Subject: Rodless air cylinder for our carton-handling machines

Hello,

We build machines that shift cartons between conveyors. There is no room beside the line for a rod to run out, so we need a double-acting rodless pneumatic cylinder with a carriage on top. We use 1,000 a year and want to build them ourselves for about €350 each.

The stroke is 250 mm. At 6 bar we need at least 900 N at the carriage, both ways; the supply can reach 8 bar. The cylinder lies flat and carries a 40 kg head at up to 0.5 m/s. It must slow the head at both ends, adjustable from outside. Now and then someone leans on the head, up to 400 N sideways at the carriage's top.

The space is 660 mm long, 95 mm wide and 115 mm high, and the unit may weigh 10 kg. It has to fit what we have:
- end brackets with M8 bolts on a 65 mm square, and T-nuts for slot 8 along the sides
- a load plate with eight M6 bolts, in two rows 27 mm apart, at 50 and 100 mm either side of the middle
- G3/8 fittings (ISO 228), all on one long side. Some machines feed both hoses at one end, others one at each end; one version must serve both
- magnetic switches that need 4 mT, in a side groove 10 mm wide at the mouth, 12 mm at the floor and 3.5 mm deep.

The halls are full of cardboard dust, and it gets from -10 to +70 °C near the shrink tunnels. The air is filtered to 40 micron but not oiled. Our fitters must be able to renew seals on site with hand tools.

We are an aluminium machine shop with a small assembly bench. Tooling may cost €50,000 in all, and we can't sort or match parts by hand.

Regards,
Purchasing and engineering

**Design reasoning**

## What the thrust and the load ask

A 40 mm bore gives 754 N in theory at 6 bar, too little. A 50 mm bore gives π/4 × 50² × 0.6 = 1,178 N, which leaves 278 N for friction. A 63 mm bore would use 59% more air for thrust nobody asked for. I take 50 mm.

At 8 bar a stalled carriage sees 1,571 N. Taken at the carriage's top, 53.5 mm above the bore axis, this also tries to tip it.

## Getting the force out of the barrel

| Choice | Options | Decision |
|---|---|---|
| Coupling | Magnetic; cable; neck through a slot | Slot. A magnetic carriage encircles the tube, which leaves no place for T-nuts along it. A cable can't steady the carriage on the piston, so it needs its own guide. |
| Inner seal | Flat steel strip; shaped polymer band | Shaped band. A flat strip 14 mm wide leaves a 1 mm crescent in the bore, which stock seals can't follow. |
| Guiding | Separate rail; the barrel itself | Barrel. A rail adds bought parts and alignment to a €350 unit. The price is some free play. |
| Caps | Die cast; milled | Milled. The two caps differ, so casting needs two tools from a €50,000 budget. |

## Fitting 250 mm of stroke into 660 mm

The load plate's outer bolts are 200 mm apart, so the carriage is 230 mm long, or 268 mm over its scrapers. With the stroke that makes 518 mm, and the barrel is 520 mm. Inside, 520 less two 12 mm spigots, a 170 mm yoke and two 38 mm pistons leaves exactly 250 mm. Two 40 mm caps bring the length to 600 mm.

The M8 square sets the section: 65 mm plus a 14 mm counterbore and 2 mm of wall each side is 83 mm. The bore axis sits high, at 50 mm, which keeps the neck short.

## A slot that opens only where there is no pressure

The inner band lies in a seat under the slot, and its underside completes the bore. Air presses its wings onto the seat; two 0.3 mm barbs hold it when the chamber is vented. Between the pistons a ramp peels it out and leads it under the neck, and the trailing piston's cone presses it back. So the slot is open only between the two piston seals.

The outer band, 0.3 mm steel, keeps the dust out. Magnetic strips hold it down, and it rides over the neck at 80 mm radius: 193,000 × 0.3 / 160 = 360 MPa, elastic in full-hard strip.

Each band is held on its own. The inner one is screwed through at both ends, with holes 1% too close, which is meant to keep it taut when hot. The outer one hooks on tensioners and can be changed alone.

## Neck, yoke and guides

Carriage, neck and yoke are one piece, because the neck is only 4.4 mm thick between its guides and has no room for a screwed joint. At its weakest it carries 1,571 / (4.4 × 74.5) = 4.8 MPa of shear. The 400 N sideways, 22.7 mm above the guides, bend it harder: 400 × 22.7 × 6 / (74.5 × 4.4²) = 38 MPa.

- **Tipping:** the pistons' guide rings are 199 mm apart, so each takes 1,571 × 53.5 / 199 = 422 N. On 15 × 36 mm beside the band that is 0.8 MPa.
- **Weight:** two bearing strips, 4 mm wide and 228.5 mm long, take 392 N at 0.2 MPa.
- **Side load:** two strips on the neck run on the slot's flanks with 0.3 mm of play in all, which is meant to spare us matching them.

## Air, cushions and switches

At 0.5 m/s the piston displaces 0.98 l/s, or 20 m/s in the 8 mm passages. A gallery in the barrel joins the feed cap's second port to the end cap. Moving one plug from the feed cap to the end cap brings both hoses to one end.

About 22 mm before the stop, a tube in the cap enters a seal in the piston. The trapped air then leaves past an adjustable needle. It has to absorb 5 J from the head and, at 8 bar, 1,571 N × 22 mm = 35 J from the drive. Over 1,762 mm² × 22 mm that means about 10 bar on average.

Two magnets in the yoke work the switches on either side.

## Materials and processes at 1,000 a year

| Piece | Material | Process and what it asks |
|---|---|---|
| Barrel | aluminium 6063-T6 | Extruded with a bridge over the slot, milled, honed, anodised; one section |
| Carriage | aluminium 6063-T6 | Extruded, sawn, milled; band paths open to a cutter |
| Caps | aluminium 6061-T6 | Milled from bar; straight drillings |
| Band anchors, tensioners | aluminium 6061-T6 | Stock square bar, drilled; anchors also milled |
| Inner band | TPU, 50 Shore D | Extruded, pierced; one section |
| Outer band | stainless spring steel 301 | Cut flat from strip; elastic bends only |
| Top blocks | PA6-GF30 | Moulded; cored from below, with draft |
| Wipers, ramps, side strips | acetal | Moulded; even walls, draft on wipers and ramps |
| Bearing strips | acetal | Extruded, skimmed to height |
| Pistons | acetal | Turned, then nose slot and pin hole |
| Cushion tubes | brass C360 | Turned; tapered nose |
| Cushion needles | stainless steel 303 | Turned; thread relief |

A steel barrel of this section would weigh 15 kg alone, so the 10 kg limit settles aluminium.

Bought: seals, O-rings, guide rings, magnets, magnetic strips, pins, balls, plugs, washers and screws. The cap screws have M8 threads in their heads, so the end brackets need no holes of their own in the caps.

## Building it from one end

1. Lay the magnetic strips in the barrel.
2. Fit ramps, side strips, magnets, bearing strips, inner band and pistons to the carriage.
3. Slide this into the greased barrel and run it along to snap the band in.
4. Fit tubes, needles, balls, plugs and O-rings to the caps, then screw the caps on.
5. Screw the anchors down through the inner band.
6. Thread the outer band, hook in the tensioners, set the draw screws and fit the wipers.
7. Fit the top blocks, test for leaks and set the cushions.

## Check against the brief

| Target | Verdict |
|---|---|
| 250 mm stroke | Met by the length sum |
| 900 N at 6 bar | To be tested; estimate 1,060 N at the carriage |
| 8 bar supply | To be tested, also at the cushions' 10 bar and its peaks; estimates for the barrel at 8 bar are 60 MPa tension and 135 MPa compression in a T-slot corner; at 10 bar the latter is 169 MPa, about 6063-T6's minimum yield, so the peaks must be worked out and that corner strengthened |
| 40 kg at 0.5 m/s, slowed at both ends | Weight not shown: 0.2 MPa × 0.5 m/s = 0.1 MPa·m/s is about dry acetal's limit, so the bearing strips' wear must be worked out for your duty and the head's offset, and the strips widened if need be; cushions to be tested |
| 400 N sideways | To be tested; estimate 400 × 53.5 / 30.8 = 695 N on a side strip, or 1.6 MPa |
| 660 × 95 × 115 mm | Met by the bare unit: 600 × 83 × 103.5 mm; whether your brackets fit the 60 mm left in length, and your fittings the 12 mm in width, is to be checked |
| 10 kg | Met: about 8 kg (barrel 3,740 mm² × 520 mm × 2.7 g/cm³ = 5.3 kg, caps 1.3, carriage 0.7, rest 0.7) |
| Brackets, T-nuts, load plate, fittings, switch groove | Met: M8 on a 65 mm square, M6 at ±50 and ±100 mm in rows 27 mm apart, G3/8 on one side, groove 10/12 × 3.5 mm. The T-slots are type B; we must ask whether your nuts are |
| Hoses at one end or both | Met, by moving one plug |
| 4 mT for switches | To be tested; estimate 5.3 mT at the groove's mouth |
| Dust, unoiled air, -10 to +70 °C | To be tested |
| Seals renewed on site | Met: screwed caps, pinned pistons |
| No matching of parts | To be tested on the side strips' play |
| €350, €50,000 tooling | Not costed; parts, four moulds and four extrusion dies need quotes before release; served by guiding on the barrel, milled caps and small moulds |

Weak spots still open:
- The inner band's leakage, hot creep and barb life need measuring on a sample.
- The carriage can roll about 0.6° and yaw 0.1° each way. Lasting side loads want an outside guide. Whether your head can take this play is a question for you.
- The pistons stop on the caps without a rubber bumper. If the head still knocks, the machine needs shock absorbers.
- Nothing locks the carriage when the air is off. If it must stay put, the machine needs a clamp; please tell us.
- Fingers can be caught between carriage and top blocks; the machine's guard must cover this gap.

design.py (build123d, millimetres) builds the pieces and their assembly, and ends with product, the parts list, where each made piece names the folder of its shop programs. Its other words: bodies: what moves as one, the first standing still; joins: how the copies of a body hold; joints: a tree, each at 0 in the pose drawn; holds_by: the pair that keeps a setting, or hand, or load; flexible: thin and springy; stops: copies that meet at the end of a range; order: each copy with the way it comes from, and how far; show: about six seconds of the product at work; set: formed after fitting; bends: pressed aside as the other moves; part_of: the larger machine; in_place: wound, tied or threaded where it sits; carries: the load of its use; yearly: how many are made in a year; spec: the ratings, loads, sizes and flows of such a product; tolerances: datums, sizes and fits that matter, by piece. Part 1 of 2:

FILE: design.py
"""Rodless pneumatic cylinder with a slotted barrel: 50 bore, 250 stroke, cushioned at both ends."""
from collections import namedtuple
from math import radians, sqrt, tan

from build123d import *


# Cylinder
BORE, STROKE = 50, 250
SIDE, CORNER = 83, 5
HALF = SIDE / 2
BARREL_L, CAP_L = 520, 40
SCREW_SQUARE = 65
AXIS_Z = 50
POSE = -20

# Barrel
DECK_W, SHOULDER_W, SHOULDER_DROP = 48, 54, 0.6
VEE_Z, VEE_W = (13, 68), 10.5  # for mounting clamps
SENSOR_Z, SENSOR_W, SENSOR_FLOOR, SENSOR_DEEP = 53.5, 10, 12, 3.5
TEE_Z, TEE_MOUTH, TEE_LIP, TEE_W, TEE_DEEP = 33.5, 8.2, 2.2, 16.5, 9  # slot B8, mouth eased
SLOT_W, THROAT_W = 8.6, 5.5  # the side strips run in the slot; the inner band snaps through its throat
THROAT_Z, LEDGE_Z = 76.8, 77.1
GALLERY_Y, GALLERY_Z, PASSAGE_D = 17.5, 22, 8
HOLLOW_Z, HOLLOW_W, HOLLOW_H = 9.5, 46, 9
MAG_STRIP_Y, MAG_STRIP_Z, MAG_STRIP_W, MAG_STRIP_H = 7.5, 82.6, 3, 2
LEAD_IN, MOUTH_L, MOUTH_ANGLE = 1, 2.5, 30  # the bore's mouths lead the seals in

# Bands
BAND_T, OUTER_W, OUTER_SEAT_W = 0.3, 18, 19
OUTER_Z = SIDE - BAND_T
OUTER_END, HOOK_HOLE = 16, 3.6
INNER_W, INNER_TOP, INNER_END = 14, 78.5, 38
BARB, CREST_W = 0.3, 5
SLOT_Z = LEDGE_Z + BARB  # the slot's floor, beside the throat
INNER_Z = AXIS_Z + sqrt(BORE**2 - INNER_W**2) / 2  # where its edges meet the bore
STRETCH = 0.01  # between its anchors, more than it grows up to 80 C
KNEE_X = 56  # the elastic bows that travel with the yoke
LIFT, OUTER_SLOPE, OUTER_R = 5.2, 10, 80
DIP, INNER_SLOPE, INNER_R = 10.5, 18, 40

# Caps: x runs outward from the barrel's end
SPIGOT_D, SPIGOT_L = BORE - 0.1, 12
GLAND_X, GLAND_D, GLAND_W = -7, 43.6, 5.2  # for an O-ring 42 x 4
NOTCH_W, EDGE = 19.3, 0.5
NOTCH_RUN_OUT = 3  # into the spigot, behind its O-ring
END_PORT_X, FEED_PORT_X, PLUG_X = 20, 26, 13
LOW_PORT_Z, FEED_PORT_Z, PLUG_SUNK = 27, 54, 1
NEEDLE_X, NEEDLE_Y = 7, -17.5
BYPASS_Z, LINK_Z = 55, 46.5
CAP_HEAD_L, CAP_SHANK_L, CAP_SOCKET, MOUNT_DEEP = 22, 35, 5, 17  # cap screws with M8 in their heads
BALL_D, BALL_DEEP, PLUG_L = 6, 4, 10

# Top blocks, band anchors and tensioners
BLOCK_W, BLOCK_TOP_W, BLOCK_TOP_L, BLOCK_H, BLOCK_WALL = 52, 49, 38.5, 15, 3
BLOCK_CORE_W, BLOCK_BOSS = 44, 10.5
BLOCK_SCREW_X, BLOCK_SCREW_Y, BLOCK_HEAD = 22, 17.5, 11.2
WINDOW_X, WINDOW_L, WINDOW_W = 18, 14, 18
ACCESS_D, ARCH_W, ARCH_Z = 6.5, 9, 89
ANCHOR_X, ANCHOR_STEP_X, ANCHOR_END, ANCHOR_BAR, ANCHOR_T = 19, 26.5, 36.5, 19, 8.5
CHANNEL_W, CHANNEL_H = INNER_W + 0.4, 3.6  # squeezes the inner band by a fifth
ANCHOR_SCREW_X, M4_CLOSE, M4_CLEAR = 30.5, 4.2, 4.5
TENSIONER_X, TENSIONER_BAR, TENSIONER_W = 11, 10, 23
HOOK_Y, HOOK_D, HOOK_L = 5, 3, 14

# Carriage, in one profile with its yoke; it takes the load on eight M6 threads or three M8 cross bolts
CARRIAGE_L, CARRIAGE_W, CARRIAGE_TOP_W = 230, 40, 39
CARRIAGE_Z, STEP_Z, CARRIAGE_TOP = 84, 96.5, 103.5
RELIEF_W, RELIEF_DEEP = 16, 0.5
CROSS_X, LOAD_X, LOAD_Y = (-70, 0, 70), (-100, -50, 50, 100), 13.5
NECK_L, NECK_W = 96, 6
YOKE_L, YOKE_D, YOKE_BORE, YOKE_GAP = 170, 48, 34.2, 22
SOCKET_D, SOCKET_L = 35, 19  # bored in the yoke's ends, to centre the pistons
TUNNEL_W, TUNNEL_Z, TUNNEL_H, TUNNEL_R = 20, 89, 3, 8.5  # the outer band's way
ROOF_W, ROOF_Z = 15.5, 68.5  # the inner band's way
STRIP_Y, STRIP_W, STRIP_BACK, STRIP_H = 15, 4, 6, 3.5
STRIP_L = CARRIAGE_L - 1.5  # room to grow when hot
SIDE_STRIP_Z, SIDE_STRIP_T, SIDE_GROOVE_W = 80.8, 1.95, 6
SIDE_STRIP_L, SIDE_STRIP_W = NECK_L - 1, SIDE_GROOVE_W - 0.15
WEB_T = SLOT_W - 2 * SIDE_STRIP_T - 0.3  # the neck between its grooves; it leaves 0.3 of play in the slot
WEB_H = 8.5  # from the side strips' top down through the throat
WEB_Z = SIDE_STRIP_Z + (SIDE_GROOVE_W - WEB_H) / 2
PEG_X, PEG_D, PEG_L = NECK_L / 2 - SIDE_GROOVE_W, 3.6, 2.1
RAMP_W, RAMP_BACK, RAMP_TIP, RAMP_WALL = THROAT_W - 0.8, NECK_L / 2 + 0.3, 82, 3
MAGNET_L, MAGNET_W, MAGNET_H, MAGNET_Y = 20, 6, 5, 18.5  # 6 mT along the sensor groove
POCKET_W = MAGNET_W + 0.2

# Wipers: x runs outward from the carriage's end
WIPER_L, WIPER_ROOT, WIPER_CHIN, WIPER_WALL = 15, 7, 88.5, 1.8
WIPER_SCREW_Y, WIPER_SEAT, WIPER_SEAT_D, WIPER_DIP, M6_CLEAR = 13, 7, 11.5, 1, 6.6
WIPER_WASHER_T = 1.6
LIP_L, LIP_T, LIP_SLOPE, SCRAPER_L = 17.5, 1.3, 3, 19
LIP_W, LIP_ROOT_R, LIP_ROOT_Z = CARRIAGE_W - 0.4, 2, 86.7

# Pistons: x runs outward from the yoke's end
PISTON_L = (BARREL_L - STROKE - YOKE_L) / 2 - SPIGOT_L
PISTON_D, STUB_D, STUB_L = 48.8, SOCKET_D - 0.08, SOCKET_L - 1
HEEL_D, HEEL_L = 46, 5  # the cone that presses the inner band back into the slot
NOSE_D, NOSE_H, VENT_W = 32, 1.5, 12
PIN_X, PIN_D, PIN_L = -9, 6, 45
RING_X, RING_W, RING_D, RING_T = 7, 15, BORE - 0.3, 1.5  # guide ring 15 x 1.5; the piston grows 0.25 up to 80 C
CUP_X, CUP_W, CUP_D = 25.5, 7, 40  # U-cup 50 x 40 x 7
CUSHION_X, CUSHION_W, CUSHION_D = 27.5, 7, 24  # cushion seal 16 x 24 x 7
GROOVE_PLAY, WELL_D, WELL_L = 0.4, 20, 30

# Cushion tubes and needles
TUBE_D, TUBE_BORE, TUBE_L, TUBE_FIT, TUBE_FIT_L, TUBE_NOSE = 16, 10, 28, 13.95, 12, 3
NEEDLE_L, HEAD_D, HEAD_L, STEM_D, TIP_D, CONE_L = 30, 7.9, 9, 4, 2, 6
THREAD_FROM, THREAD_TO, UNDERCUT_D = 11, 22, 4.6
SEAL_AT, SEAL_W, SEAL_D = 4.5, 2, 5.6  # for an O-ring 5.5 x 1.5
DRIVER_W, DRIVER_DEEP, NEEDLE_OPEN = 1.2, 1.5, 1.5

# Holes: drill and depth; tapped (with a pitch) or reamed size and length; counterbore and depth; chamfer
Drilling = namedtuple("Drilling", "name d depth size length pitch seat seat_depth chamfer", defaults=[0] * 6)
POINT = tan(radians(20)) / 2  # height of a drill's point, by its diameter
PORT = Drilling("port G3/8", 15.25, 29, 16.66, 14, 1.337, chamfer=EDGE)  # ISO 228; fittings seal on the cap's face
BOLT_HOLE = Drilling("cap screw holes", 9, CAP_L + 1, seat=14, seat_depth=CAP_HEAD_L + 0.6)
BARREL_TAP = Drilling("cap screw threads", 6.8, 26, 8, 22, 1.25)
BLOCK_TAP = Drilling("block screw threads", 4.2, 15, 5, 12, 0.8)
ANCHOR_TAP = Drilling("anchor screw thread", 3.3, 12, 4, 9.5, 0.7)
DRAW_TAP = Drilling("draw screw thread", 3.3, 11, 4, 9, 0.7)
LOAD_TAP = Drilling("load threads", 5, 12, 6, 10, 1, chamfer=EDGE)
WIPER_TAP = Drilling("wiper screw threads", 5, 10.5, 6, 9, 1)
CROSS_HOLE = Drilling("cross holes", 9, CARRIAGE_W + 1)
TUBE_SEAT = Drilling("tube seat", 13.8, 42, 14, 13)
NEEDLE_BORE = Drilling("needle bore", 7.8, 14, 8, 13)
NEEDLE_TAP = Drilling("needle thread", 5, 30, 6, 27, 1)
NEEDLE_SEAT = Drilling("needle seat", 3, 35)
BYPASS = Drilling("bypass", 3, SPIGOT_L + NEEDLE_X)
PIN_HOLE = Drilling("pin holes", PIN_D, YOKE_D + 1)
PEG_HOLE = Drilling("peg hole", 3.3, WEB_T + 2, PEG_D - 0.1, WEB_T + 1)
NEEDLE_SHUT = SIDE - NEEDLE_TAP.depth - (NEEDLE_TAP.d - NEEDLE_SEAT.d) * POINT + NEEDLE_L - CONE_L / 2
NEEDLE_Z = NEEDLE_SHUT + NEEDLE_OPEN

BOTH = (1, -1)
UP, DOWN = (0, 0, 1), (0, 0, -1)
ON_EDGE = (Align.CENTER, Align.MIN)
ON_BASE = (Align.CENTER, Align.CENTER, Align.MIN)
UNDER = (Align.CENTER, Align.CENTER, Align.MAX)
CORNERS = [(i * SCREW_SQUARE / 2, HALF + k * SCREW_SQUARE / 2) for i in BOTH for k in BOTH]
WIPER_SCREWS = [(s * WIPER_SCREW_Y, STEP_Z) for s in BOTH]


def cap_holes(front, gallery_x):
    """(drilling, mouth, way) of the holes that both caps have; front is the sign of y on the ports' side."""
    gallery = Drilling("gallery", PASSAGE_D, gallery_x + 3, seat=13, seat_depth=1.5)
    link = Drilling("bypass link", 5.8, HALF + max(0, front * NEEDLE_Y) + 2, BALL_D - 0.04, 8)
    return [
        *[(BOLT_HOLE, (CAP_L, y, z), (-1, 0, 0)) for y, z in CORNERS],
        *[(BLOCK_TAP, (BLOCK_SCREW_X, s * BLOCK_SCREW_Y, SIDE), DOWN) for s in BOTH],
        *[(step, (NEEDLE_X, NEEDLE_Y, SIDE), DOWN) for step in (NEEDLE_BORE, NEEDLE_TAP, NEEDLE_SEAT)],
        (ANCHOR_TAP, (ANCHOR_SCREW_X, 0, INNER_Z), DOWN),
        (TUBE_SEAT, (-SPIGOT_L, 0, AXIS_Z), (1, 0, 0)),
        (BYPASS, (-SPIGOT_L, NEEDLE_Y, BYPASS_Z), (1, 0, 0)),
        (gallery, (0, front * GALLERY_Y, GALLERY_Z), (1, 0, 0)),
        (link, (NEEDLE_X, -front * HALF, LINK_Z), (0, front, 0)),
    ]


def port(mouth, way, reach):
    return [(PORT, mouth, way), (Drilling("air passage", PASSAGE_D, reach), mouth, way)]


END_PORT, FEED_PORT = (END_PORT_X, -HALF, LOW_PORT_Z), (FEED_PORT_X, HALF, FEED_PORT_Z)
END_CAP_HOLES = [
    *cap_holes(-1, END_PORT_X),
    *port(END_PORT, (0, 1, 0), HALF),
    *port((END_PORT_X, 0, 0), (0, 0, 1), AXIS_Z),  # a plugged port below carries the air up to the tube
]
FEED_CAP_HOLES = [
    *cap_holes(1, PLUG_X),
    *port(FEED_PORT, (0, -1, 0), HALF),
    (PORT, (PLUG_X, HALF, LOW_PORT_Z), (0, -1, 0)),  # feeds the other chamber through the gallery
]
BARREL_HOLES = [(BARREL_TAP, (s * BARREL_L / 2, y, z), (-s, 0, 0)) for s in BOTH for y, z in CORNERS]
CARRIAGE_HOLES = [
    *[(CROSS_HOLE, (x, -CARRIAGE_W / 2, STEP_Z), (0, 1, 0)) for x in CROSS_X],
    *[(PIN_HOLE, (s * (YOKE_L / 2 + PIN_X), -YOKE_D / 2, AXIS_Z), (0, 1, 0)) for s in BOTH],
    (PEG_HOLE, (0, -WEB_T / 2, SIDE_STRIP_Z), (0, 1, 0)),
    *[(LOAD_TAP, (x, s * LOAD_Y, CARRIAGE_TOP), DOWN) for s in BOTH for x in LOAD_X],
    *[(WIPER_TAP, (s * CARRIAGE_L / 2, y, z), (-s, 0, 0)) for s in BOTH for y, z in WIPER_SCREWS],
]
ANCHOR_HOLES = [
    (Drilling("screw hole", M4_CLEAR, ANCHOR_T), (ANCHOR_SCREW_X, 0, ANCHOR_T), DOWN),
    (DRAW_TAP, (ANCHOR_X, 0, ARCH_Z - INNER_Z), (1, 0, 0)),
]
TENSIONER_HOLES = [
    (Drilling("screw hole", M4_CLOSE, TENSIONER_BAR + 2), (-TENSIONER_BAR / 2, 0, ARCH_Z - SIDE), (1, 0, 0)),
    *[(Drilling("pin holes", HOOK_D, TENSIONER_BAR + 2), (0, s * HOOK_Y, 0), UP) for s in BOTH],
]


def drill(holes):
    """Cuts the holes into the part that is being built."""
    for hole, mouth, way in holes:
        face = Plane(mouth, z_dir=way)
        with Locations(face):
            for d, depth in ((hole.d, hole.depth), (hole.size, hole.length), (hole.seat, hole.seat_depth)):
                if d:
                    Cylinder(d / 2, depth, align=ON_BASE, mode=Mode.SUBTRACT)
            if hole.chamfer:
                rim = hole.size / 2 + hole.chamfer
                Cone(rim, 0, rim, align=ON_BASE, mode=Mode.SUBTRACT)
        with Locations(face.offset(hole.depth)):
            Cone(hole.d / 2, 0, hole.d * POINT, align=ON_BASE, mode=Mode.SUBTRACT)


def span(u0, u1, v0, v1, mode=Mode.ADD):
    """A rectangle by its limits, in the sketch that is being drawn."""
    with Locations(((u0 + u1) / 2, (v0 + v1) / 2)):
        Rectangle(abs(u1 - u0), abs(v1 - v0), mode=mode)


def outline(*points, mode=Mode.ADD):
    """A polygon, anticlockwise, in the sketch that is being drawn."""
    Polygon(*points, align=None, mode=mode)


def mirrored(*half):
    """The points of a right half, and back down the left."""
    return [*half, *[(-y, z) for y, z in reversed(half)]]


def band_seat(ledge):
    """One side of the inner band's seat: from inside the bore up the slope, through the throat and over the ledge."""
    throat = THROAT_W / 2
    return [(INNER_W - throat, 2 * INNER_Z - THROAT_Z), (throat, THROAT_Z), (throat, LEDGE_Z),
            (throat + ledge, LEDGE_Z + ledge)]


def barrel_section(stock=0, bridge=0):
    """Extruded with the slot and the inner band's seat, with stock on bore, deck and slot,
    and with a thin bridge over the slot, which is milled off before the bore is honed."""
    lip, floor, flank = HALF - TEE_LIP, HALF - TEE_DEEP, (TEE_W - TEE_MOUTH) / 2
    with BuildSketch() as section:
        span(-HALF, HALF, 0, SIDE - SHOULDER_DROP)
        fillet(section.vertices(), CORNER)
        outline((-SHOULDER_W / 2, SIDE - SHOULDER_DROP), (SHOULDER_W / 2, SIDE - SHOULDER_DROP),
                (DECK_W / 2, SIDE), (-DECK_W / 2, SIDE))
        span(-DECK_W / 2, DECK_W / 2, AXIS_Z, SIDE + stock)
        span(-MAG_STRIP_Y, MAG_STRIP_Y, AXIS_Z, SIDE + bridge)
        with BuildSketch(mode=Mode.SUBTRACT):  # side grooves
            with Locations(*[(HALF, z) for z in VEE_Z]):
                RegularPolygon(VEE_W / 2, 4)
            with Locations((HALF - SENSOR_DEEP, SENSOR_Z)):
                outline((0, SENSOR_FLOOR / 2), (0, -SENSOR_FLOOR / 2),
                        (SENSOR_DEEP, -SENSOR_W / 2), (SENSOR_DEEP, SENSOR_W / 2))
            tee = [(HALF, TEE_MOUTH / 2 + LEAD_IN), (HALF - LEAD_IN, TEE_MOUTH / 2), (lip, TEE_MOUTH / 2),
                   (lip, TEE_W / 2), (floor + flank, TEE_W / 2), (floor, TEE_MOUTH / 2)]
            outline(*[(y, TEE_Z + z) for y, z in tee], *[(y, TEE_Z - z) for y, z in reversed(tee)])
            mirror(about=Plane.YZ)
        fillet(section.vertices().filter_by_position(Axis.Y, CORNER + 1, SIDE - CORNER - 1), 0.6)
        with Locations((0, AXIS_Z)):
            Circle(BORE / 2 - stock, mode=Mode.SUBTRACT)
        wall = SLOT_W / 2 - stock
        outline(*mirrored(*band_seat(BARB + stock), (wall, SLOT_Z + stock), (wall, SIDE)), mode=Mode.SUBTRACT)
        with Locations(*[(s * MAG_STRIP_Y, MAG_STRIP_Z - MAG_STRIP_H) for s in BOTH]):
            Rectangle(MAG_STRIP_W + 0.4, SIDE, align=ON_EDGE, mode=Mode.SUBTRACT)
        with Locations(*CORNERS):
            Circle(BARREL_TAP.d / 2, mode=Mode.SUBTRACT)
        with Locations(*[(s * GALLERY_Y, GALLERY_Z) for s in BOTH]):
            Circle(PASSAGE_D / 2, mode=Mode.SUBTRACT)
        with Locations((0, HOLLOW_Z)):
            SlotOverall(HOLLOW_W, HOLLOW_H, mode=Mode.SUBTRACT)
    return section.sketch


def make_barrel():
    flare = MOUTH_L * tan(radians(MOUTH_ANGLE))
    with BuildPart() as barrel:
        with BuildSketch(Plane.YZ):
            add(barrel_section())
        extrude(amount=BARREL_L / 2, both=True)
        with Locations((0, 0, OUTER_Z)):
            Box(BARREL_L, OUTER_SEAT_W, SIDE, align=ON_BASE, mode=Mode.SUBTRACT)
        with Locations(*[Plane((s * BARREL_L / 2, 0, AXIS_Z), z_dir=(-s, 0, 0)) for s in BOTH]):
            Cone(BORE / 2 + flare, BORE / 2 - flare, 2 * MOUTH_L, align=ON_BASE, mode=Mode.SUBTRACT)
        drill(BARREL_HOLES)
    return barrel.part


def cap(holes):
    with BuildPart() as body:
        with BuildSketch(Plane.YZ), Locations((0, HALF)):
            RectangleRounded(SIDE, SIDE, CORNER)
        extrude(amount=CAP_L)
        chamfer(body.edges().filter_by(Plane.YZ), EDGE)
        with BuildSketch(Plane.XY.offset(AXIS_Z)) as spigot:
            span(-SPIGOT_L, 0, 0, SPIGOT_D / 2)
            chamfer(spigot.vertices().group_by(Axis.X)[0].sort_by(Axis.Y)[-1], EDGE)
            span(GLAND_X - GLAND_W / 2, GLAND_X + GLAND_W / 2, GLAND_D / 2, BORE, Mode.SUBTRACT)
        revolve(axis=Axis((0, 0, AXIS_Z), (1, 0, 0)))
        with BuildSketch(Plane.YZ.offset(CAP_L)):  # the inner band runs over the spigot and onto the notch's floor
            span(-NOTCH_W / 2, NOTCH_W / 2, INNER_Z, SIDE)
        extrude(amount=-CAP_L - NOTCH_RUN_OUT, mode=Mode.SUBTRACT)
        drill(holes)
    return body.part


def make_end_cap():
    return cap(END_CAP_HOLES)


def make_feed_cap():
    return cap(FEED_CAP_HOLES)


def block_blank():
    with BuildPart() as blank:
        for z, length, width in ((0, CAP_L, BLOCK_W), (BLOCK_H, BLOCK_TOP_L, BLOCK_TOP_W)):
            with BuildSketch(Plane.XY.offset(z)), Locations((CAP_L / 2, 0)):
                RectangleRounded(length, width, 0.6)
        loft()
    return blank.part


def make_top_block():
    """Covers anchor and tensioner, and keeps the needle from being screwed out."""
    with BuildPart() as block:
        add(block_blank())
        with BuildSketch() as core:  # cored out round three bosses
            span(BLOCK_WALL, CAP_L - BLOCK_WALL, -BLOCK_CORE_W / 2, BLOCK_CORE_W / 2)
            span(0, NEEDLE_X + BLOCK_BOSS / 2, -BLOCK_W, NEEDLE_Y + BLOCK_BOSS / 2, Mode.SUBTRACT)
            with Locations(*[(BLOCK_SCREW_X, s * BLOCK_SCREW_Y) for s in BOTH]):
                Rectangle(BLOCK_BOSS, BLOCK_BOSS, mode=Mode.SUBTRACT)
            fillet(core.vertices(), 1.5)
        extrude(amount=BLOCK_H - BLOCK_WALL, taper=1, mode=Mode.SUBTRACT)
        fillet(block.edges(Select.LAST).group_by(Axis.Z)[-1], 0.8)
        with BuildSketch(Plane.XY.offset(BLOCK_H)), Locations((WINDOW_X, 0)):
            RectangleRounded(WINDOW_L, WINDOW_W, 0.6)
        extrude(amount=-BLOCK_WALL, taper=1, mode=Mode.SUBTRACT)
        with BuildSketch(Plane.YZ):  # arch for the draw screw, over the band's own gap
            with Locations((0, ARCH_Z - SIDE)):
                Circle(ARCH_W / 2)
            Trapezoid(ARCH_W + 0.2, ARCH_Z - SIDE, 89, align=ON_EDGE)
            Trapezoid(NOTCH_W, 1, 80, align=ON_EDGE)
        extrude(amount=2 * BLOCK_WALL, mode=Mode.SUBTRACT)
        with BuildSketch():
            with Locations((NEEDLE_X, NEEDLE_Y), (ANCHOR_SCREW_X, 0)):
                Circle(ACCESS_D / 2)
            with Locations(*[(BLOCK_SCREW_X, s * BLOCK_SCREW_Y) for s in BOTH]):
                Circle(5.8 / 2)
        extrude(amount=BLOCK_H, taper=0.7, mode=Mode.SUBTRACT)
        with Locations(*[(BLOCK_SCREW_X, s * BLOCK_SCREW_Y, BLOCK_H) for s in BOTH]):
            CounterSinkHole(BLOCK_TAP.size / 2, BLOCK_HEAD / 2, counter_sink_angle=90)  # ISO 10642 M5
    return block.part


def make_band_anchor():
    """Stands on the notch's floor and clamps the inner band, through whose hole its screw goes."""
    with BuildPart() as anchor:
        with BuildSketch(Plane.XZ):
            span(ANCHOR_X, ANCHOR_END, 0, ANCHOR_T)
            span(ANCHOR_X, ANCHOR_STEP_X, 0, ANCHOR_BAR)
        extrude(amount=ANCHOR_BAR / 2, both=True)
        Box(2 * CAP_L, CHANNEL_W, CHANNEL_H, align=ON_BASE, mode=Mode.SUBTRACT)
        drill(ANCHOR_HOLES)
    return anchor.part


def make_band_tensioner():
    """Slides on the cap, with the outer band hooked on its two pins. The draw screw pulls it toward the anchor
    until the band lies flat, and is then eased half a turn, as the barrel outgrows the band when hot."""
    with BuildPart() as tensioner:
        Box(TENSIONER_BAR, TENSIONER_W, TENSIONER_BAR, align=ON_BASE)
        drill(TENSIONER_HOLES)
    return tensioner.part


def bow(z, lift, slope, end):
    """Corners of a band's line. Both bands are straight when free, and are drawn as they spring round the yoke."""
    foot = KNEE_X + abs(lift) / tan(radians(slope))
    return [(-end, z), (POSE - foot, z), (POSE - KNEE_X, z + lift),
            (POSE + KNEE_X, z + lift), (POSE + foot, z), (end, z)]


def inner_band_section():
    """Its underside completes the bore. Air presses its wings on the seat; without air two barbs hold it up."""
    with BuildSketch() as section:
        outline(*mirrored(*band_seat(BARB), (CREST_W / 2, INNER_TOP)))
        with Locations((0, AXIS_Z)):
            Circle(BORE / 2, mode=Mode.SUBTRACT)
    return section.sketch


def make_inner_band():
    end = BARREL_L / 2 + INNER_END
    with BuildPart() as band:
        with BuildLine(Plane.XZ):
            FilletPolyline(*bow(INNER_Z, -DIP, INNER_SLOPE, end), radius=INNER_R)
        with BuildSketch(Plane.YZ.offset(-end)):
            add(inner_band_section())
        sweep()
        with GridLocations(BARREL_L + 2 * ANCHOR_SCREW_X, 0, 2, 1):
            Hole(M4_CLOSE / 2)
    return band.part


def make_outer_band():
    end = BARREL_L / 2 + OUTER_END
    with BuildPart() as band:
        with BuildLine(Plane.XZ):
            FilletPolyline(*bow(OUTER_Z + BAND_T / 2, LIFT, OUTER_SLOPE, end), radius=OUTER_R)
        with BuildSketch(Plane.YZ.offset(-end)):
            span(-OUTER_W / 2, OUTER_W / 2, OUTER_Z, SIDE)
        sweep()
        with GridLocations(BARREL_L + 2 * TENSIONER_X, 2 * HOOK_Y, 2, 2):
            Hole(HOOK_HOLE / 2)
    return band.part


def strip_section(play=0):
    """A dovetail, standing on the barrel's deck."""
    foot, back = STRIP_W / 2 + play, STRIP_BACK / 2 + play
    return [(-foot, 0), (foot, 0), (back, STRIP_H), (-back, STRIP_H)]


def carriage_section():
    with BuildSketch() as section:
        span(-CARRIAGE_W / 2, CARRIAGE_W / 2, CARRIAGE_Z, STEP_Z)
        span(-CARRIAGE_TOP_W / 2, CARRIAGE_TOP_W / 2, STEP_Z, CARRIAGE_TOP)
        span(-NECK_W / 2, NECK_W / 2, AXIS_Z, CARRIAGE_Z)
        with Locations((0, AXIS_Z)):
            Circle(YOKE_D / 2)
            Circle(YOKE_BORE / 2, mode=Mode.SUBTRACT)
        span(-YOKE_GAP / 2, YOKE_GAP / 2, 0, AXIS_Z, Mode.SUBTRACT)
        span(-ROOF_W / 2, ROOF_W / 2, AXIS_Z, ROOF_Z, Mode.SUBTRACT)
        with Locations((0, TUNNEL_Z)):
            Rectangle(TUNNEL_W, TUNNEL_H, mode=Mode.SUBTRACT)
        fillet([v for v in section.vertices() if abs(v.Y - STEP_Z) > 1], 0.6)
        span(-RELIEF_W / 2, RELIEF_W / 2, CARRIAGE_TOP - RELIEF_DEEP, CARRIAGE_TOP, Mode.SUBTRACT)
        with Locations(*[(s * STRIP_Y, SIDE) for s in BOTH]):
            outline(*strip_section(0.3), mode=Mode.SUBTRACT)
    return section.sketch


def make_carriage():
    with BuildPart() as carriage:
        with BuildSketch(Plane.YZ):
            add(carriage_section())
        extrude(amount=CARRIAGE_L / 2, both=True)
        with BuildSketch():  # room for the pistons
            span(YOKE_L / 2, CARRIAGE_L, -YOKE_D, YOKE_D)
            mirror(about=Plane.YZ)
        extrude(amount=CARRIAGE_Z, mode=Mode.SUBTRACT)
        with BuildSketch(), GridLocations(NECK_L + CARRIAGE_L, 0, 2, 1):  # the bands part before the neck
            RectangleRounded(CARRIAGE_L, TUNNEL_W, TUNNEL_R)
        extrude(amount=TUNNEL_Z, mode=Mode.SUBTRACT)
        with Locations(*[Plane((s * YOKE_L / 2, 0, AXIS_Z), z_dir=(s, 0, 0)) for s in BOTH]):
            Cylinder(SOCKET_D / 2, SOCKET_L, align=UNDER, mode=Mode.SUBTRACT)
        for s in BOTH:
            with BuildSketch(Plane.XZ.offset(s * WEB_T / 2)), Locations((0, WEB_Z)):  # side strip's groove
                Rectangle(YOKE_L, WEB_H)
            with BuildSketch(Plane.XZ.offset(s * MAGNET_Y)), Locations((0, AXIS_Z)):  # magnet's pocket
                SlotCenterToCenter(MAGNET_L, POCKET_W)
            extrude(amount=s * YOKE_D, mode=Mode.SUBTRACT)
        with BuildSketch(Plane.XZ), Locations(*[(s * NECK_L / 2, SIDE_STRIP_Z) for s in BOTH]):  # for the ramps' tangs
            SlotCenterToCenter(NECK_L - 2 * PEG_X, SIDE_GROOVE_W)
        extrude(amount=NECK_W, both=True, mode=Mode.SUBTRACT)
        drill(CARRIAGE_HOLES)
    return carriage.part


def make_band_ramp():
    """A wedge that parts the two bands. Its tang lies in the neck's end, on the pegs of both side strips."""
    top, bottom = OUTER_Z + LIFT - SIDE_STRIP_Z - 0.05, INNER_TOP - DIP - SIDE_STRIP_Z + 0.05
    knee = KNEE_X - (INNER_TOP - INNER_Z) * tan(radians(INNER_SLOPE / 2))  # of the inner band's crest
    fall, rise = (RAMP_TIP - KNEE_X) * tan(radians(OUTER_SLOPE)), (RAMP_TIP - knee) * tan(radians(INNER_SLOPE))
    with BuildPart() as ramp:
        with BuildSketch():
            span(PEG_X, RAMP_BACK + 1, -SIDE_STRIP_W / 2, SIDE_STRIP_W / 2)
            with Locations((PEG_X, 0)):
                Circle(SIDE_STRIP_W / 2)
        extrude(amount=WEB_T / 2 - 0.05, taper=0.5)
        with BuildSketch() as side:
            outline((RAMP_BACK, top), (RAMP_BACK, bottom), (knee, bottom),
                    (RAMP_TIP, bottom + rise), (RAMP_TIP, top - fall), (KNEE_X, top))
            fillet(side.vertices().sort_by_distance((KNEE_X, top, 0))[0], OUTER_R)
            fillet(side.vertices().sort_by_distance((knee, bottom, 0))[0], INNER_R)
            wedge = side.face()
            fillet(side.vertices().group_by(Axis.X)[-1], RAMP_WALL)
        extrude(amount=RAMP_W / 2, taper=0.5)
        with BuildSketch(Plane.XY.offset(RAMP_W / 2)) as window:
            offset(wedge, -RAMP_WALL)
            ends = window.vertices().group_by(Axis.X)
            fillet(ends[0] + ends[-1], 1)
            with Locations((PEG_X, 0)):
                Circle(PEG_D / 2 + 0.1)
        extrude(amount=-RAMP_W / 2, taper=1, mode=Mode.SUBTRACT)
        mirror(about=Plane.XY)
    return ramp.part


def wiper_hollow():
    """Cores the wiper out from its back, round and between the screws."""
    edge, top = CARRIAGE_W / 2 - WIPER_WALL, CARRIAGE_TOP - WIPER_DIP - WIPER_WALL
    between = WIPER_SCREW_Y - WIPER_SEAT_D / 2 - WIPER_WALL
    with BuildPart() as hollow:
        with BuildSketch(Plane.YZ) as wide:
            span(-edge, edge, SIDE + STRIP_H, STEP_Z - 3)
            span(-WIPER_SCREW_Y, WIPER_SCREW_Y, WIPER_CHIN, top)
            with Locations(*WIPER_SCREWS):
                Circle(M6_CLEAR / 2 + WIPER_WALL, mode=Mode.SUBTRACT)
            fillet(wide.vertices().filter_by_position(Axis.Y, top - 0.1, top + 0.1), 0.5)
        extrude(amount=WIPER_ROOT - WIPER_WALL, taper=1)
        with BuildSketch(Plane.YZ) as deep:
            span(-between, between, WIPER_CHIN + WIPER_WALL, top)
            fillet(deep.vertices(), 0.8)
        extrude(amount=WIPER_L - WIPER_WALL, taper=1)
    return hollow.part


def make_wiper():
    """Closes the carriage's end; its lip lays the outer band down and scrapes it.
    It is pressed down on the band, within the play of its holes, as the screws are tightened."""
    edge, fall = CARRIAGE_W / 2, tan(radians(LIP_SLOPE))
    with BuildPart() as wiper:
        for bottom, length in ((WIPER_CHIN, WIPER_L), (CARRIAGE_Z, WIPER_ROOT)):
            with BuildSketch(Plane.YZ) as end:
                span(-edge, edge, bottom, CARRIAGE_TOP)
                fillet(end.vertices().group_by(Axis.Y)[-1], 1.5)
                with Locations((0, CARRIAGE_TOP)):
                    Trapezoid(RELIEF_W, WIPER_DIP, 20, rotation=180, align=ON_EDGE, mode=Mode.SUBTRACT)
            extrude(amount=length, taper=0.6)
        for length, width in ((LIP_L, LIP_W), (SCRAPER_L, OUTER_W - 1)):
            tip = CARRIAGE_Z - length * fall
            with BuildSketch(Plane.XZ):
                outline((0, CARRIAGE_Z), (length, tip), (length, tip + LIP_T), (0, CARRIAGE_Z + LIP_T))
            extrude(amount=width / 2, both=True)
        with BuildSketch(Plane.XZ):  # round root between lip and chin
            span(WIPER_ROOT - 1, WIPER_ROOT + LIP_ROOT_R, CARRIAGE_Z, WIPER_CHIN + 1)
            with Locations((WIPER_ROOT + LIP_ROOT_R - 0.1, LIP_ROOT_Z)):
                Circle(LIP_ROOT_R, mode=Mode.SUBTRACT)
        extrude(amount=LIP_W / 2, both=True)
        add(wiper_hollow(), mode=Mode.SUBTRACT)
        for d, floor in ((WIPER_SEAT_D, WIPER_SEAT), (M6_CLEAR + 0.4, 0)):
            with BuildSketch(Plane.YZ.offset(WIPER_L)), Locations(*WIPER_SCREWS):
                Circle(d / 2)
            extrude(amount=floor - WIPER_L, taper=0.8, mode=Mode.SUBTRACT)
    return wiper.part


def make_bearing_strip():
    with BuildPart() as strip:
        with BuildSketch(Plane.YZ):
            outline(*strip_section())
        extrude(amount=STRIP_L / 2, both=True)
    return strip.part


def make_side_strip():
    """Guides the neck in the slot. Its middle peg is pressed into the neck, the others hold the ramps."""
    with BuildPart() as strip:
        with BuildSketch():
            RectangleRounded(SIDE_STRIP_L, SIDE_STRIP_W, LEAD_IN)
        extrude(amount=SIDE_STRIP_T)
        chamfer(strip.edges().group_by(Axis.Z)[-1], 0.3)
        with GridLocations(PEG_X, 0, 3, 1):
            Cylinder(PEG_D / 2, PEG_L, align=UNDER)
        chamfer(strip.edges().group_by(Axis.Z)[0], 0.3)
    return strip.part


def make_piston():
    """Its stub is centred in the yoke and kept in by a cross pin; its shoulder pushes on the yoke's end."""
    with BuildPart() as piston:
        with BuildSketch() as half:
            span(-STUB_L, 0, 0, STUB_D / 2)
            chamfer(half.vertices().group_by(Axis.Y)[-1].sort_by(Axis.X)[0], LEAD_IN)
            outline((0, 0), (PISTON_L - NOSE_H, 0), (PISTON_L - NOSE_H, PISTON_D / 2),
                    (HEEL_L, PISTON_D / 2), (0, HEEL_D / 2))
            chamfer(half.vertices().group_by(Axis.Y)[-1].sort_by(Axis.X)[-1], LEAD_IN)
            span(0, PISTON_L, 0, NOSE_D / 2)
            span(RING_X, RING_X + RING_W + GROOVE_PLAY, RING_D / 2 - RING_T, BORE, Mode.SUBTRACT)
            span(CUP_X, CUP_X + CUP_W + GROOVE_PLAY, CUP_D / 2, BORE, Mode.SUBTRACT)
            span(CUSHION_X, CUSHION_X + CUSHION_W + GROOVE_PLAY, 0, CUSHION_D / 2, Mode.SUBTRACT)
        revolve(axis=Axis.X)
        drill([(Drilling("well", WELL_D, WELL_L), (PISTON_L, 0, 0), (-1, 0, 0))])
        with Locations((PISTON_L, 0, 0)):  # lets air onto the whole face while the nose lies on the cap
            Box(2 * NOSE_H, BORE, VENT_W, mode=Mode.SUBTRACT)
        with Locations(Plane((PIN_X, 0, 0), z_dir=(0, 1, 0))):
            Hole(PIN_D / 2 + 0.1)
    return piston.part


def make_cushion_tube():
    with BuildPart() as tube:
        with BuildSketch():
            outline((-TUBE_L, TUBE_BORE / 2), (TUBE_FIT_L, TUBE_BORE / 2), (TUBE_FIT_L, TUBE_FIT / 2 - EDGE),
                    (TUBE_FIT_L - LEAD_IN, TUBE_FIT / 2), (0, TUBE_FIT / 2), (0, TUBE_D / 2),
                    (TUBE_NOSE - TUBE_L, TUBE_D / 2), (-TUBE_L, TUBE_D / 2 - LEAD_IN))
        revolve(axis=Axis.X)
    return tube.part


def make_cushion_needle():
    thread = NEEDLE_TAP.size / 2
    with BuildPart() as needle:
        with BuildSketch(Plane.XZ):
            outline((0, 0), (0, -NEEDLE_L), (TIP_D / 2, -NEEDLE_L), (STEM_D / 2, CONE_L - NEEDLE_L),
                    (STEM_D / 2, -THREAD_TO), (thread, LEAD_IN - THREAD_TO), (thread, -HEAD_L),
                    (HEAD_D / 2 - EDGE, -HEAD_L), (HEAD_D / 2, EDGE - HEAD_L), (HEAD_D / 2, 0))
            span(UNDERCUT_D / 2, HEAD_D, -THREAD_FROM, -HEAD_L, Mode.SUBTRACT)
            span(SEAL_D / 2, HEAD_D, -SEAL_AT - SEAL_W / 2, -SEAL_AT + SEAL_W / 2, Mode.SUBTRACT)
        revolve(axis=Axis.Z)
        Box(2 * HEAD_D, DRIVER_W, DRIVER_DEEP, align=UNDER, mode=Mode.SUBTRACT)
    return needle.part


# Bought parts
def make_wear_ring():
    """Split, to spring into its groove."""
    with BuildPart() as ring:
        with BuildSketch():
            Circle(RING_D / 2)
            Circle(RING_D / 2 - RING_T, mode=Mode.SUBTRACT)
            span(-1, 1, -BORE, 0, Mode.SUBTRACT)
        extrude(amount=RING_W)
    return ring.part


def make_piston_seal():
    inner, outer = CUP_D / 2, BORE / 2
    with BuildPart() as seal:
        with BuildSketch():
            outline((0, inner), (CUP_W, inner - 0.3), (CUP_W, inner + 1.2), (CUP_W / 2, inner + 2.3),
                    (CUP_W, outer - 1.5), (CUP_W, outer + 0.4), (0, outer - 0.4))
        revolve(axis=Axis.X)
    return seal.part


def make_cushion_seal():
    """Its lip faces the chamber: trapped air shuts it on the tube, and fresh air lifts it."""
    inner, outer = TUBE_D / 2, CUSHION_D / 2
    with BuildPart() as seal:
        with BuildSketch():
            outline((0, outer), (0, inner + 0.5), (CUSHION_W - 1, inner - 0.5), (CUSHION_W - 1, inner + 0.7),
                    (CUSHION_W / 2, outer - 2.4), (CUSHION_W, outer - 2.2), (CUSHION_W, outer))
        revolve(axis=Axis.X)
    return seal.part


def make_o_ring(bore, cord):
    with BuildPart() as ring:
        Torus((bore + cord) / 2, cord / 2)
    return ring.part


def make_socket_screw(d, length, head, high, key):
    with BuildPart() as screw:
        Cylinder(head / 2, high, align=ON_BASE)
        chamfer(screw.edges().sort_by(Axis.Z)[-1], high / 10)
        Cylinder(d / 2, length, align=UNDER)
        with BuildSketch(Plane.XY.offset(high)):
            RegularPolygon(key / 2, 6, major_radius=False)
        extrude(amount=-0.55 * d, mode=Mode.SUBTRACT)
    return screw.part


def make_cap_screw():
    """Feet and flanges bolt into the thread behind its socket."""
    with BuildPart() as screw:
        Cylinder(13 / 2, CAP_HEAD_L, align=ON_BASE)
        chamfer(screw.edges().sort_by(Axis.Z)[-1], EDGE)
        Cylinder(BARREL_TAP.size / 2, CAP_SHANK_L, align=UNDER)
        with BuildSketch(Plane.XY.offset(CAP_HEAD_L)):
            RegularPolygon(8.1 / 2, 6, major_radius=False)
        extrude(amount=-CAP_SOCKET, mode=Mode.SUBTRACT)
        with Locations((0, 0, CAP_HEAD_L)):
            Hole(BARREL_TAP.size / 2, MOUNT_DEEP)
    return screw.part


def make_port_plug():
    with BuildPart() as plug:
        Cylinder(PORT.size / 2, PLUG_L, align=UNDER)
        chamfer(plug.edges().filter_by(GeomType.CIRCLE), EDGE)
        with BuildSketch():
            RegularPolygon(8 / 2, 6, major_radius=False)
        extrude(amount=-PLUG_L / 2, mode=Mode.SUBTRACT)
    return plug.part


def make_countersunk_screw(d, length, head, key):
    with BuildPart() as screw:
        Cone(d / 2, head / 2, (head - d) / 2, align=UNDER)
        Cylinder(d / 2, length, align=UNDER)
        with BuildSketch():
            RegularPolygon(key / 2, 6, major_radius=False)
        extrude(amount=-d / 2, mode=Mode.SUBTRACT)
    return screw.part


def make_washer(d, thickness, bore):
    with BuildPart() as washer:
        Cylinder(d / 2, thickness, align=ON_BASE)
        Hole(bore / 2)
    return washer.part


def make_sensor_magnet():
    """Poled along the stroke, both magnets the same way round."""
    with BuildPart() as magnet:
        Box(MAGNET_L, MAGNET_W, MAGNET_H, align=ON_BASE)
    return magnet.part


def make_spring_pin(d, length):
    """ISO 8752, closed to its hole."""
    with BuildPart() as pin:
        Cylinder(d / 2, length, align=ON_BASE)
        chamfer(pin.edges().filter_by(GeomType.CIRCLE), d / 12)
        Hole(0.3 * d)
        Box(d, 0.4, length, align=(Align.MIN, Align.CENTER, Align.MIN), mode=Mode.SUBTRACT)
    return pin.part


def make_ball():
    with BuildPart() as ball:
        Sphere(BALL_D / 2)
    return ball.part


def make_magnetic_strip():
    with BuildPart() as strip:
        Box(BARREL_L - 1, MAG_STRIP_W, MAG_STRIP_H, align=UNDER)
    return strip.part

if __name__ == "__main__":
    slide = Pos(POSE, 0, 0)
    turns = [Rot(0, 0, 0), Rot(0, 0, 180)]
    caps = right, left = [turn * Pos(BARREL_L / 2, 0, 0) for turn in turns]
    halves = [slide * turn for turn in turns]
    pistons = [at * Pos(YOKE_L / 2, 0, AXIS_Z) for at in halves]
    wipers = [at * Pos(CARRIAGE_L / 2, 0, 0) for at in halves]
    needles = [at * Pos(NEEDLE_X, NEEDLE_Y, NEEDLE_Z) for at in caps]
    along_x, to_front, to_back = Rot(0, 90, 0), Rot(90, 0, 0), Rot(-90, 0, 0)
    seats = [at * Pos(WIPER_SEAT, y, z) * along_x for at in wipers for y, z in WIPER_SCREWS]
    tensioners = [at * Pos(TENSIONER_X, 0, SIDE) for at in caps]

    block, anchor, tensioner = make_top_block(), make_band_anchor(), make_band_tensioner()
    wiper, ramp, strip, side_strip = make_wiper(), make_band_ramp(), make_bearing_strip(), make_side_strip()
    piston, wear_ring, magnet = make_piston(), make_wear_ring(), make_sensor_magnet()
    tube, needle, ball, plug = make_cushion_tube(), make_cushion_needle(), make_ball(), make_port_plug()
    piston_seal, cushion_seal, magnetic_strip = make_piston_seal(), make_cushion_seal(), make_magnetic_strip()
    cap_ring, gallery_ring, needle_ring = make_o_ring(42, 4), make_o_ring(9, 2), make_o_ring(5.5, 1.5)
    pin, hook_pin = make_spring_pin(PIN_D, PIN_L), make_spring_pin(HOOK_D, HOOK_L)
    cap_screw, block_screw = make_cap_screw(), make_countersunk_screw(5, 25, BLOCK_HEAD, 3)
    band_screw, draw_screw = make_socket_screw(4, 16, 7, 4, 3), make_socket_screw(4, 20, 7, 4, 3)
    wiper_screw, wiper_washer = make_socket_screw(6, 16, 10, 6, 5), make_washer(11, WIPER_WASHER_T, 6.4)

    assembly = Compound(children=[
        Location() * make_barrel(),  # Barrel-1
        right * make_end_cap(),  # End cap-1
        left * make_feed_cap(),  # Feed cap-1
        Location() * make_inner_band(),  # Inner band-1
        Location() * make_outer_band(),  # Outer band-1
        *[Pos(0, s * MAG_STRIP_Y, MAG_STRIP_Z) * magnetic_strip for s in BOTH],  # Magnetic strip
        *[at * Pos(CAP_L - BOLT_HOLE.seat_depth, y, z) * along_x * cap_screw
          for at in caps for y, z in CORNERS],  # Cap screw
        *[at * Pos(GLAND_X, 0, AXIS_Z) * along_x * cap_ring for at in caps],  # Cap O-ring
        *[Pos(s * (BARREL_L / 2 + 0.75), -GALLERY_Y, GALLERY_Z) * along_x * gallery_ring
          for s in BOTH],  # Gallery O-ring
        *[at * Pos(-SPIGOT_L, 0, AXIS_Z) * tube for at in caps],  # Cushion tube
        *[at * needle for at in needles],  # Cushion needle
        *[at * Pos(0, 0, -SEAL_AT) * needle_ring for at in needles],  # Needle O-ring
        *[Pos(s * (BARREL_L / 2 + NEEDLE_X), HALF - BALL_DEEP, LINK_Z) * ball for s in BOTH],  # Sealing ball
        right * Pos(END_PORT_X, 0, PLUG_SUNK) * Rot(180, 0, 0) * plug,  # Port plug-1
        left * Pos(PLUG_X, HALF - PLUG_SUNK, LOW_PORT_Z) * to_back * plug,  # Port plug-2
        *[at * Pos(0, 0, INNER_Z) * anchor for at in caps],  # Band anchor
        *[at * Pos(ANCHOR_SCREW_X, 0, INNER_Z + ANCHOR_T) * band_screw for at in caps],  # Band screw, thread lock
        *[at * tensioner for at in tensioners],  # Band tensioner
        *[at * Pos(0, s * HOOK_Y, TENSIONER_BAR - HOOK_L) * hook_pin for at in tensioners for s in BOTH],  # Band pin
        *[at * Pos(TENSIONER_X - TENSIONER_BAR / 2, 0, ARCH_Z) * Rot(0, -90, 0) * draw_screw
          for at in caps],  # Draw screw, thread lock
        *[at * Pos(0, 0, SIDE) * block for at in caps],  # Top block
        *[at * Pos(BLOCK_SCREW_X, s * BLOCK_SCREW_Y, SIDE + BLOCK_H) * block_screw
          for at in caps for s in BOTH],  # Block screw, thread lock
        slide * make_carriage(),  # Carriage-1
        *[at * Pos(0, 0, SIDE_STRIP_Z) * to_front * ramp for at in halves],  # Band ramp
        *[at * Pos(0, STRIP_Y, SIDE) * strip for at in halves],  # Bearing strip
        *[at * Pos(0, WEB_T / 2, SIDE_STRIP_Z) * to_back * side_strip for at in halves],  # Side strip
        *[at * Pos(0, MAGNET_Y, AXIS_Z) * to_back * magnet for at in halves],  # Sensor magnet
        *[at * piston for at in pistons],  # Piston
        *[at * Pos(PIN_X, -PIN_L / 2, 0) * to_back * pin for at in pistons],  # Piston pin
        *[at * Plane.YZ.offset(RING_X + GROOVE_PLAY / 2).location * wear_ring for at in pistons],  # Wear ring
        *[at * Pos(CUP_X, 0, 0) * piston_seal for at in pistons],  # Piston seal
        *[at * Pos(CUSHION_X, 0, 0) * cushion_seal for at in pistons],  # Cushion seal
        *[at * wiper for at in wipers],  # Wiper
        *[at * wiper_washer for at in seats],  # Wiper washer
        *[at * Pos(0, 0, WIPER_WASHER_T) * wiper_screw for at in seats],  # Wiper screw, thread lock
    ])


def copies(name, first=1, last=2):
    return [f"{name}-{n}" for n in range(first, last + 1)]


def thread(male, hole, x, y, top, bottom):
    return {"male": male, "d": hole.size, "pitch": hole.pitch, "from": [x, y, top], "to": [x, y, bottom]}


def put(names, way, travel):
    return {"put": [names] if isinstance(names, str) else names, "from": way, "travel": travel}


def piston_steps(n, s):
    return [
        {"group": f"piston {n}", "steps": [
            {"put": [f"Piston-{n}"]},
            put(f"Wear ring-{n}", [-s, 0, 0], 45),
            put(f"Piston seal-{n}", [s, 0, 0], 15),
            put(f"Cushion seal-{n}", [s, 0, 0], 15)]},  # folded to pass the mouth
        put(f"@piston {n}", [s, 0, 0], 50),
        put(f"Piston pin-{n}", [0, -1, 0], 50)]


def cap_steps(n, s, name, plug_way):
    return [
        {"group": f"cap {n}", "steps": [
            {"put": [name]},
            put(f"Sealing ball-{n}", [0, 1, 0], 10),
            put(f"Cushion tube-{n}", [-s, 0, 0], 15),
            put(f"Cap O-ring-{n}", [-s, 0, 0], 45),
            put(f"Gallery O-ring-{n}", [-s, 0, 0], 45),
            put(f"Port plug-{n}", plug_way, 20),
            {"group": f"needle {n}", "steps": [{"put": [f"Cushion needle-{n}"]}, put(f"Needle O-ring-{n}", UP, 8)]},
            put(f"@needle {n}", UP, 35)]},
        put(f"@cap {n}", [s, 0, 0], 80),
        put(copies("Cap screw", 4 * n - 3, 4 * n), [s, 0, 0], 65)]


def band_steps(n, s):
    return [
        {"group": f"tensioner {n}", "steps": [
            {"put": [f"Band tensioner-{n}"]},
            put(copies("Band pin", 2 * n - 1, 2 * n), DOWN, 15)]},
        put(f"@tensioner {n}", UP, 15),
        put(f"Draw screw, thread lock-{n}", [-s, 0, 0], 25),
        put(f"Wiper-{n}", UP, 25),
        put(copies("Wiper washer", 2 * n - 1, 2 * n), [s, 0, 0], 15),
        put(copies("Wiper screw, thread lock", 2 * n - 1, 2 * n), [s, 0, 0], 30)]


ENDS = [(1, 1, "End cap-1"), (2, -1, "Feed cap-1")]
NEEDLE_RANGE = [360 * (z - NEEDLE_Z) / NEEDLE_TAP.pitch for z in (NEEDLE_SHUT, SIDE)]
PORT_SEATS = [[BARREL_L / 2 + END_PORT_X, -HALF, LOW_PORT_Z], [-BARREL_L / 2 - FEED_PORT_X, -HALF, FEED_PORT_Z]]
SILVER, BLACK = "anodised aluminium", "black anodised aluminium"
CAP_THREADS = [thread(False, NEEDLE_TAP, NEEDLE_X, NEEDLE_Y, SIDE - NEEDLE_BORE.depth, SIDE - NEEDLE_TAP.length)]

product = {
    "name": "Rodless pneumatic cylinder, 50 bore, 250 stroke",
    "yearly": 1000,
    "pieces": {
        "Barrel": {"folder": "barrel", "material": "aluminium 6063-T6", "finish": SILVER},
        "End cap": {"folder": "end_cap", "material": "aluminium 6061-T6", "finish": SILVER, "threads": CAP_THREADS},
        "Feed cap": {"folder": "feed_cap", "material": "aluminium 6061-T6", "finish": SILVER, "threads": CAP_THREADS},
        "Carriage": {"folder": "carriage", "material": "aluminium 6063-T6", "finish": SILVER},
        "Inner band": {"folder": "inner_band", "material": "TPU",  # 50 Shore D
                       "finish": "black rubber", "flexible": True,
                       "set": True},  # made straight, it takes its bow on fitting, though only elastically
        "Outer band": {"folder": "outer_band", "material": "stainless spring steel 301",  # full hard, and so magnetic
                       "finish": "stainless steel", "flexible": True},
        "Band anchor": {"folder": "band_anchor", "material": "aluminium 6061-T6", "finish": BLACK},
        "Band tensioner": {"folder": "band_tensioner", "material": "aluminium 6061-T6", "finish": BLACK},
        "Top block": {"folder": "top_block", "material": "PA6-GF30", "finish": "#858587 plastic"},
        "Wiper": {"folder": "wiper", "material": "acetal (POM)", "finish": "#a9a9ad plastic"},
        "Band ramp": {"folder": "band_ramp", "material": "acetal (POM)", "finish": "white plastic"},
        "Bearing strip": {"folder": "bearing_strip", "material": "acetal (POM)", "finish": "black plastic"},
        "Side strip": {"folder": "side_strip", "material": "acetal (POM)", "finish": "black plastic"},
        "Piston": {"folder": "piston", "material": "acetal (POM)", "finish": "white plastic"},
        "Cushion tube": {"folder": "cushion_tube", "material": "brass C360", "finish": "brass"},
        "Cushion needle": {"folder": "cushion_needle", "material": "stainless steel 303", "finish": "stainless steel",
                           "threads": [thread(True, NEEDLE_TAP, 0, 0, -THREAD_FROM, -THREAD_TO)]},
        "Wear ring": {"bought": "split piston guide ring 50 x 15 x 1.5, carbon-filled PTFE",
                      "material": "PTFE", "finish": "black plastic", "flexible": True},
        "Piston seal": {"bought": "pneumatic U-cup lip seal 50 x 40 x 7", "material": "rubber PU",
                        "finish": "blue rubber"},
        "Cushion seal": {"bought": "one-way cushion lip seal 16 x 24 x 7", "material": "rubber PU",
                         "finish": "blue rubber"},
        "Cap O-ring": {"bought": "ORING 42x4", "material": "rubber NBR"},
        "Gallery O-ring": {"bought": "ORING 9x2", "material": "rubber NBR"},
        "Needle O-ring": {"bought": "ORING 5.5x1.5", "material": "rubber NBR"},
        "Magnetic strip": {"bought": "bonded ferrite magnetic strip 3 x 2", "finish": "black plastic", "grams": 12},
        "Sensor magnet": {"bought": "block magnet N42H 20 x 6 x 5, poled along its length", "finish": "nickel",
                          "grams": 4.5},
        "Band pin": {"bought": "slotted spring pin ISO 8752 3 x 14", "material": "spring steel",
                     "finish": "blackened steel"},
        "Piston pin": {"bought": "slotted spring pin ISO 8752 6 x 45", "material": "spring steel",
                       "finish": "blackened steel"},
        "Sealing ball": {"bought": "BALL 6"},
        "Port plug": {"bought": "hexagon socket plug G3/8, headless, coated with thread sealant", "material": "brass",
                      "finish": "nickel", "threads": [thread(True, PORT, 0, 0, 0, -PLUG_L)]},
        "Cap screw": {"bought": "cylinder cap screw M8x35, class 8.8, with M8 female thread in its socket head",
                      "material": "bolt steel 23MnB4", "finish": "zinc steel",
                      "threads": [thread(True, BARREL_TAP, 0, 0, 0, -CAP_SHANK_L),
                                  thread(False, BARREL_TAP, 0, 0, CAP_HEAD_L - CAP_SOCKET, CAP_HEAD_L - MOUNT_DEEP)]},
        "Wiper screw, thread lock": {"bought": "ISO4762 M6x16", "finish": "zinc steel"},  # 1 Nm, on plastic
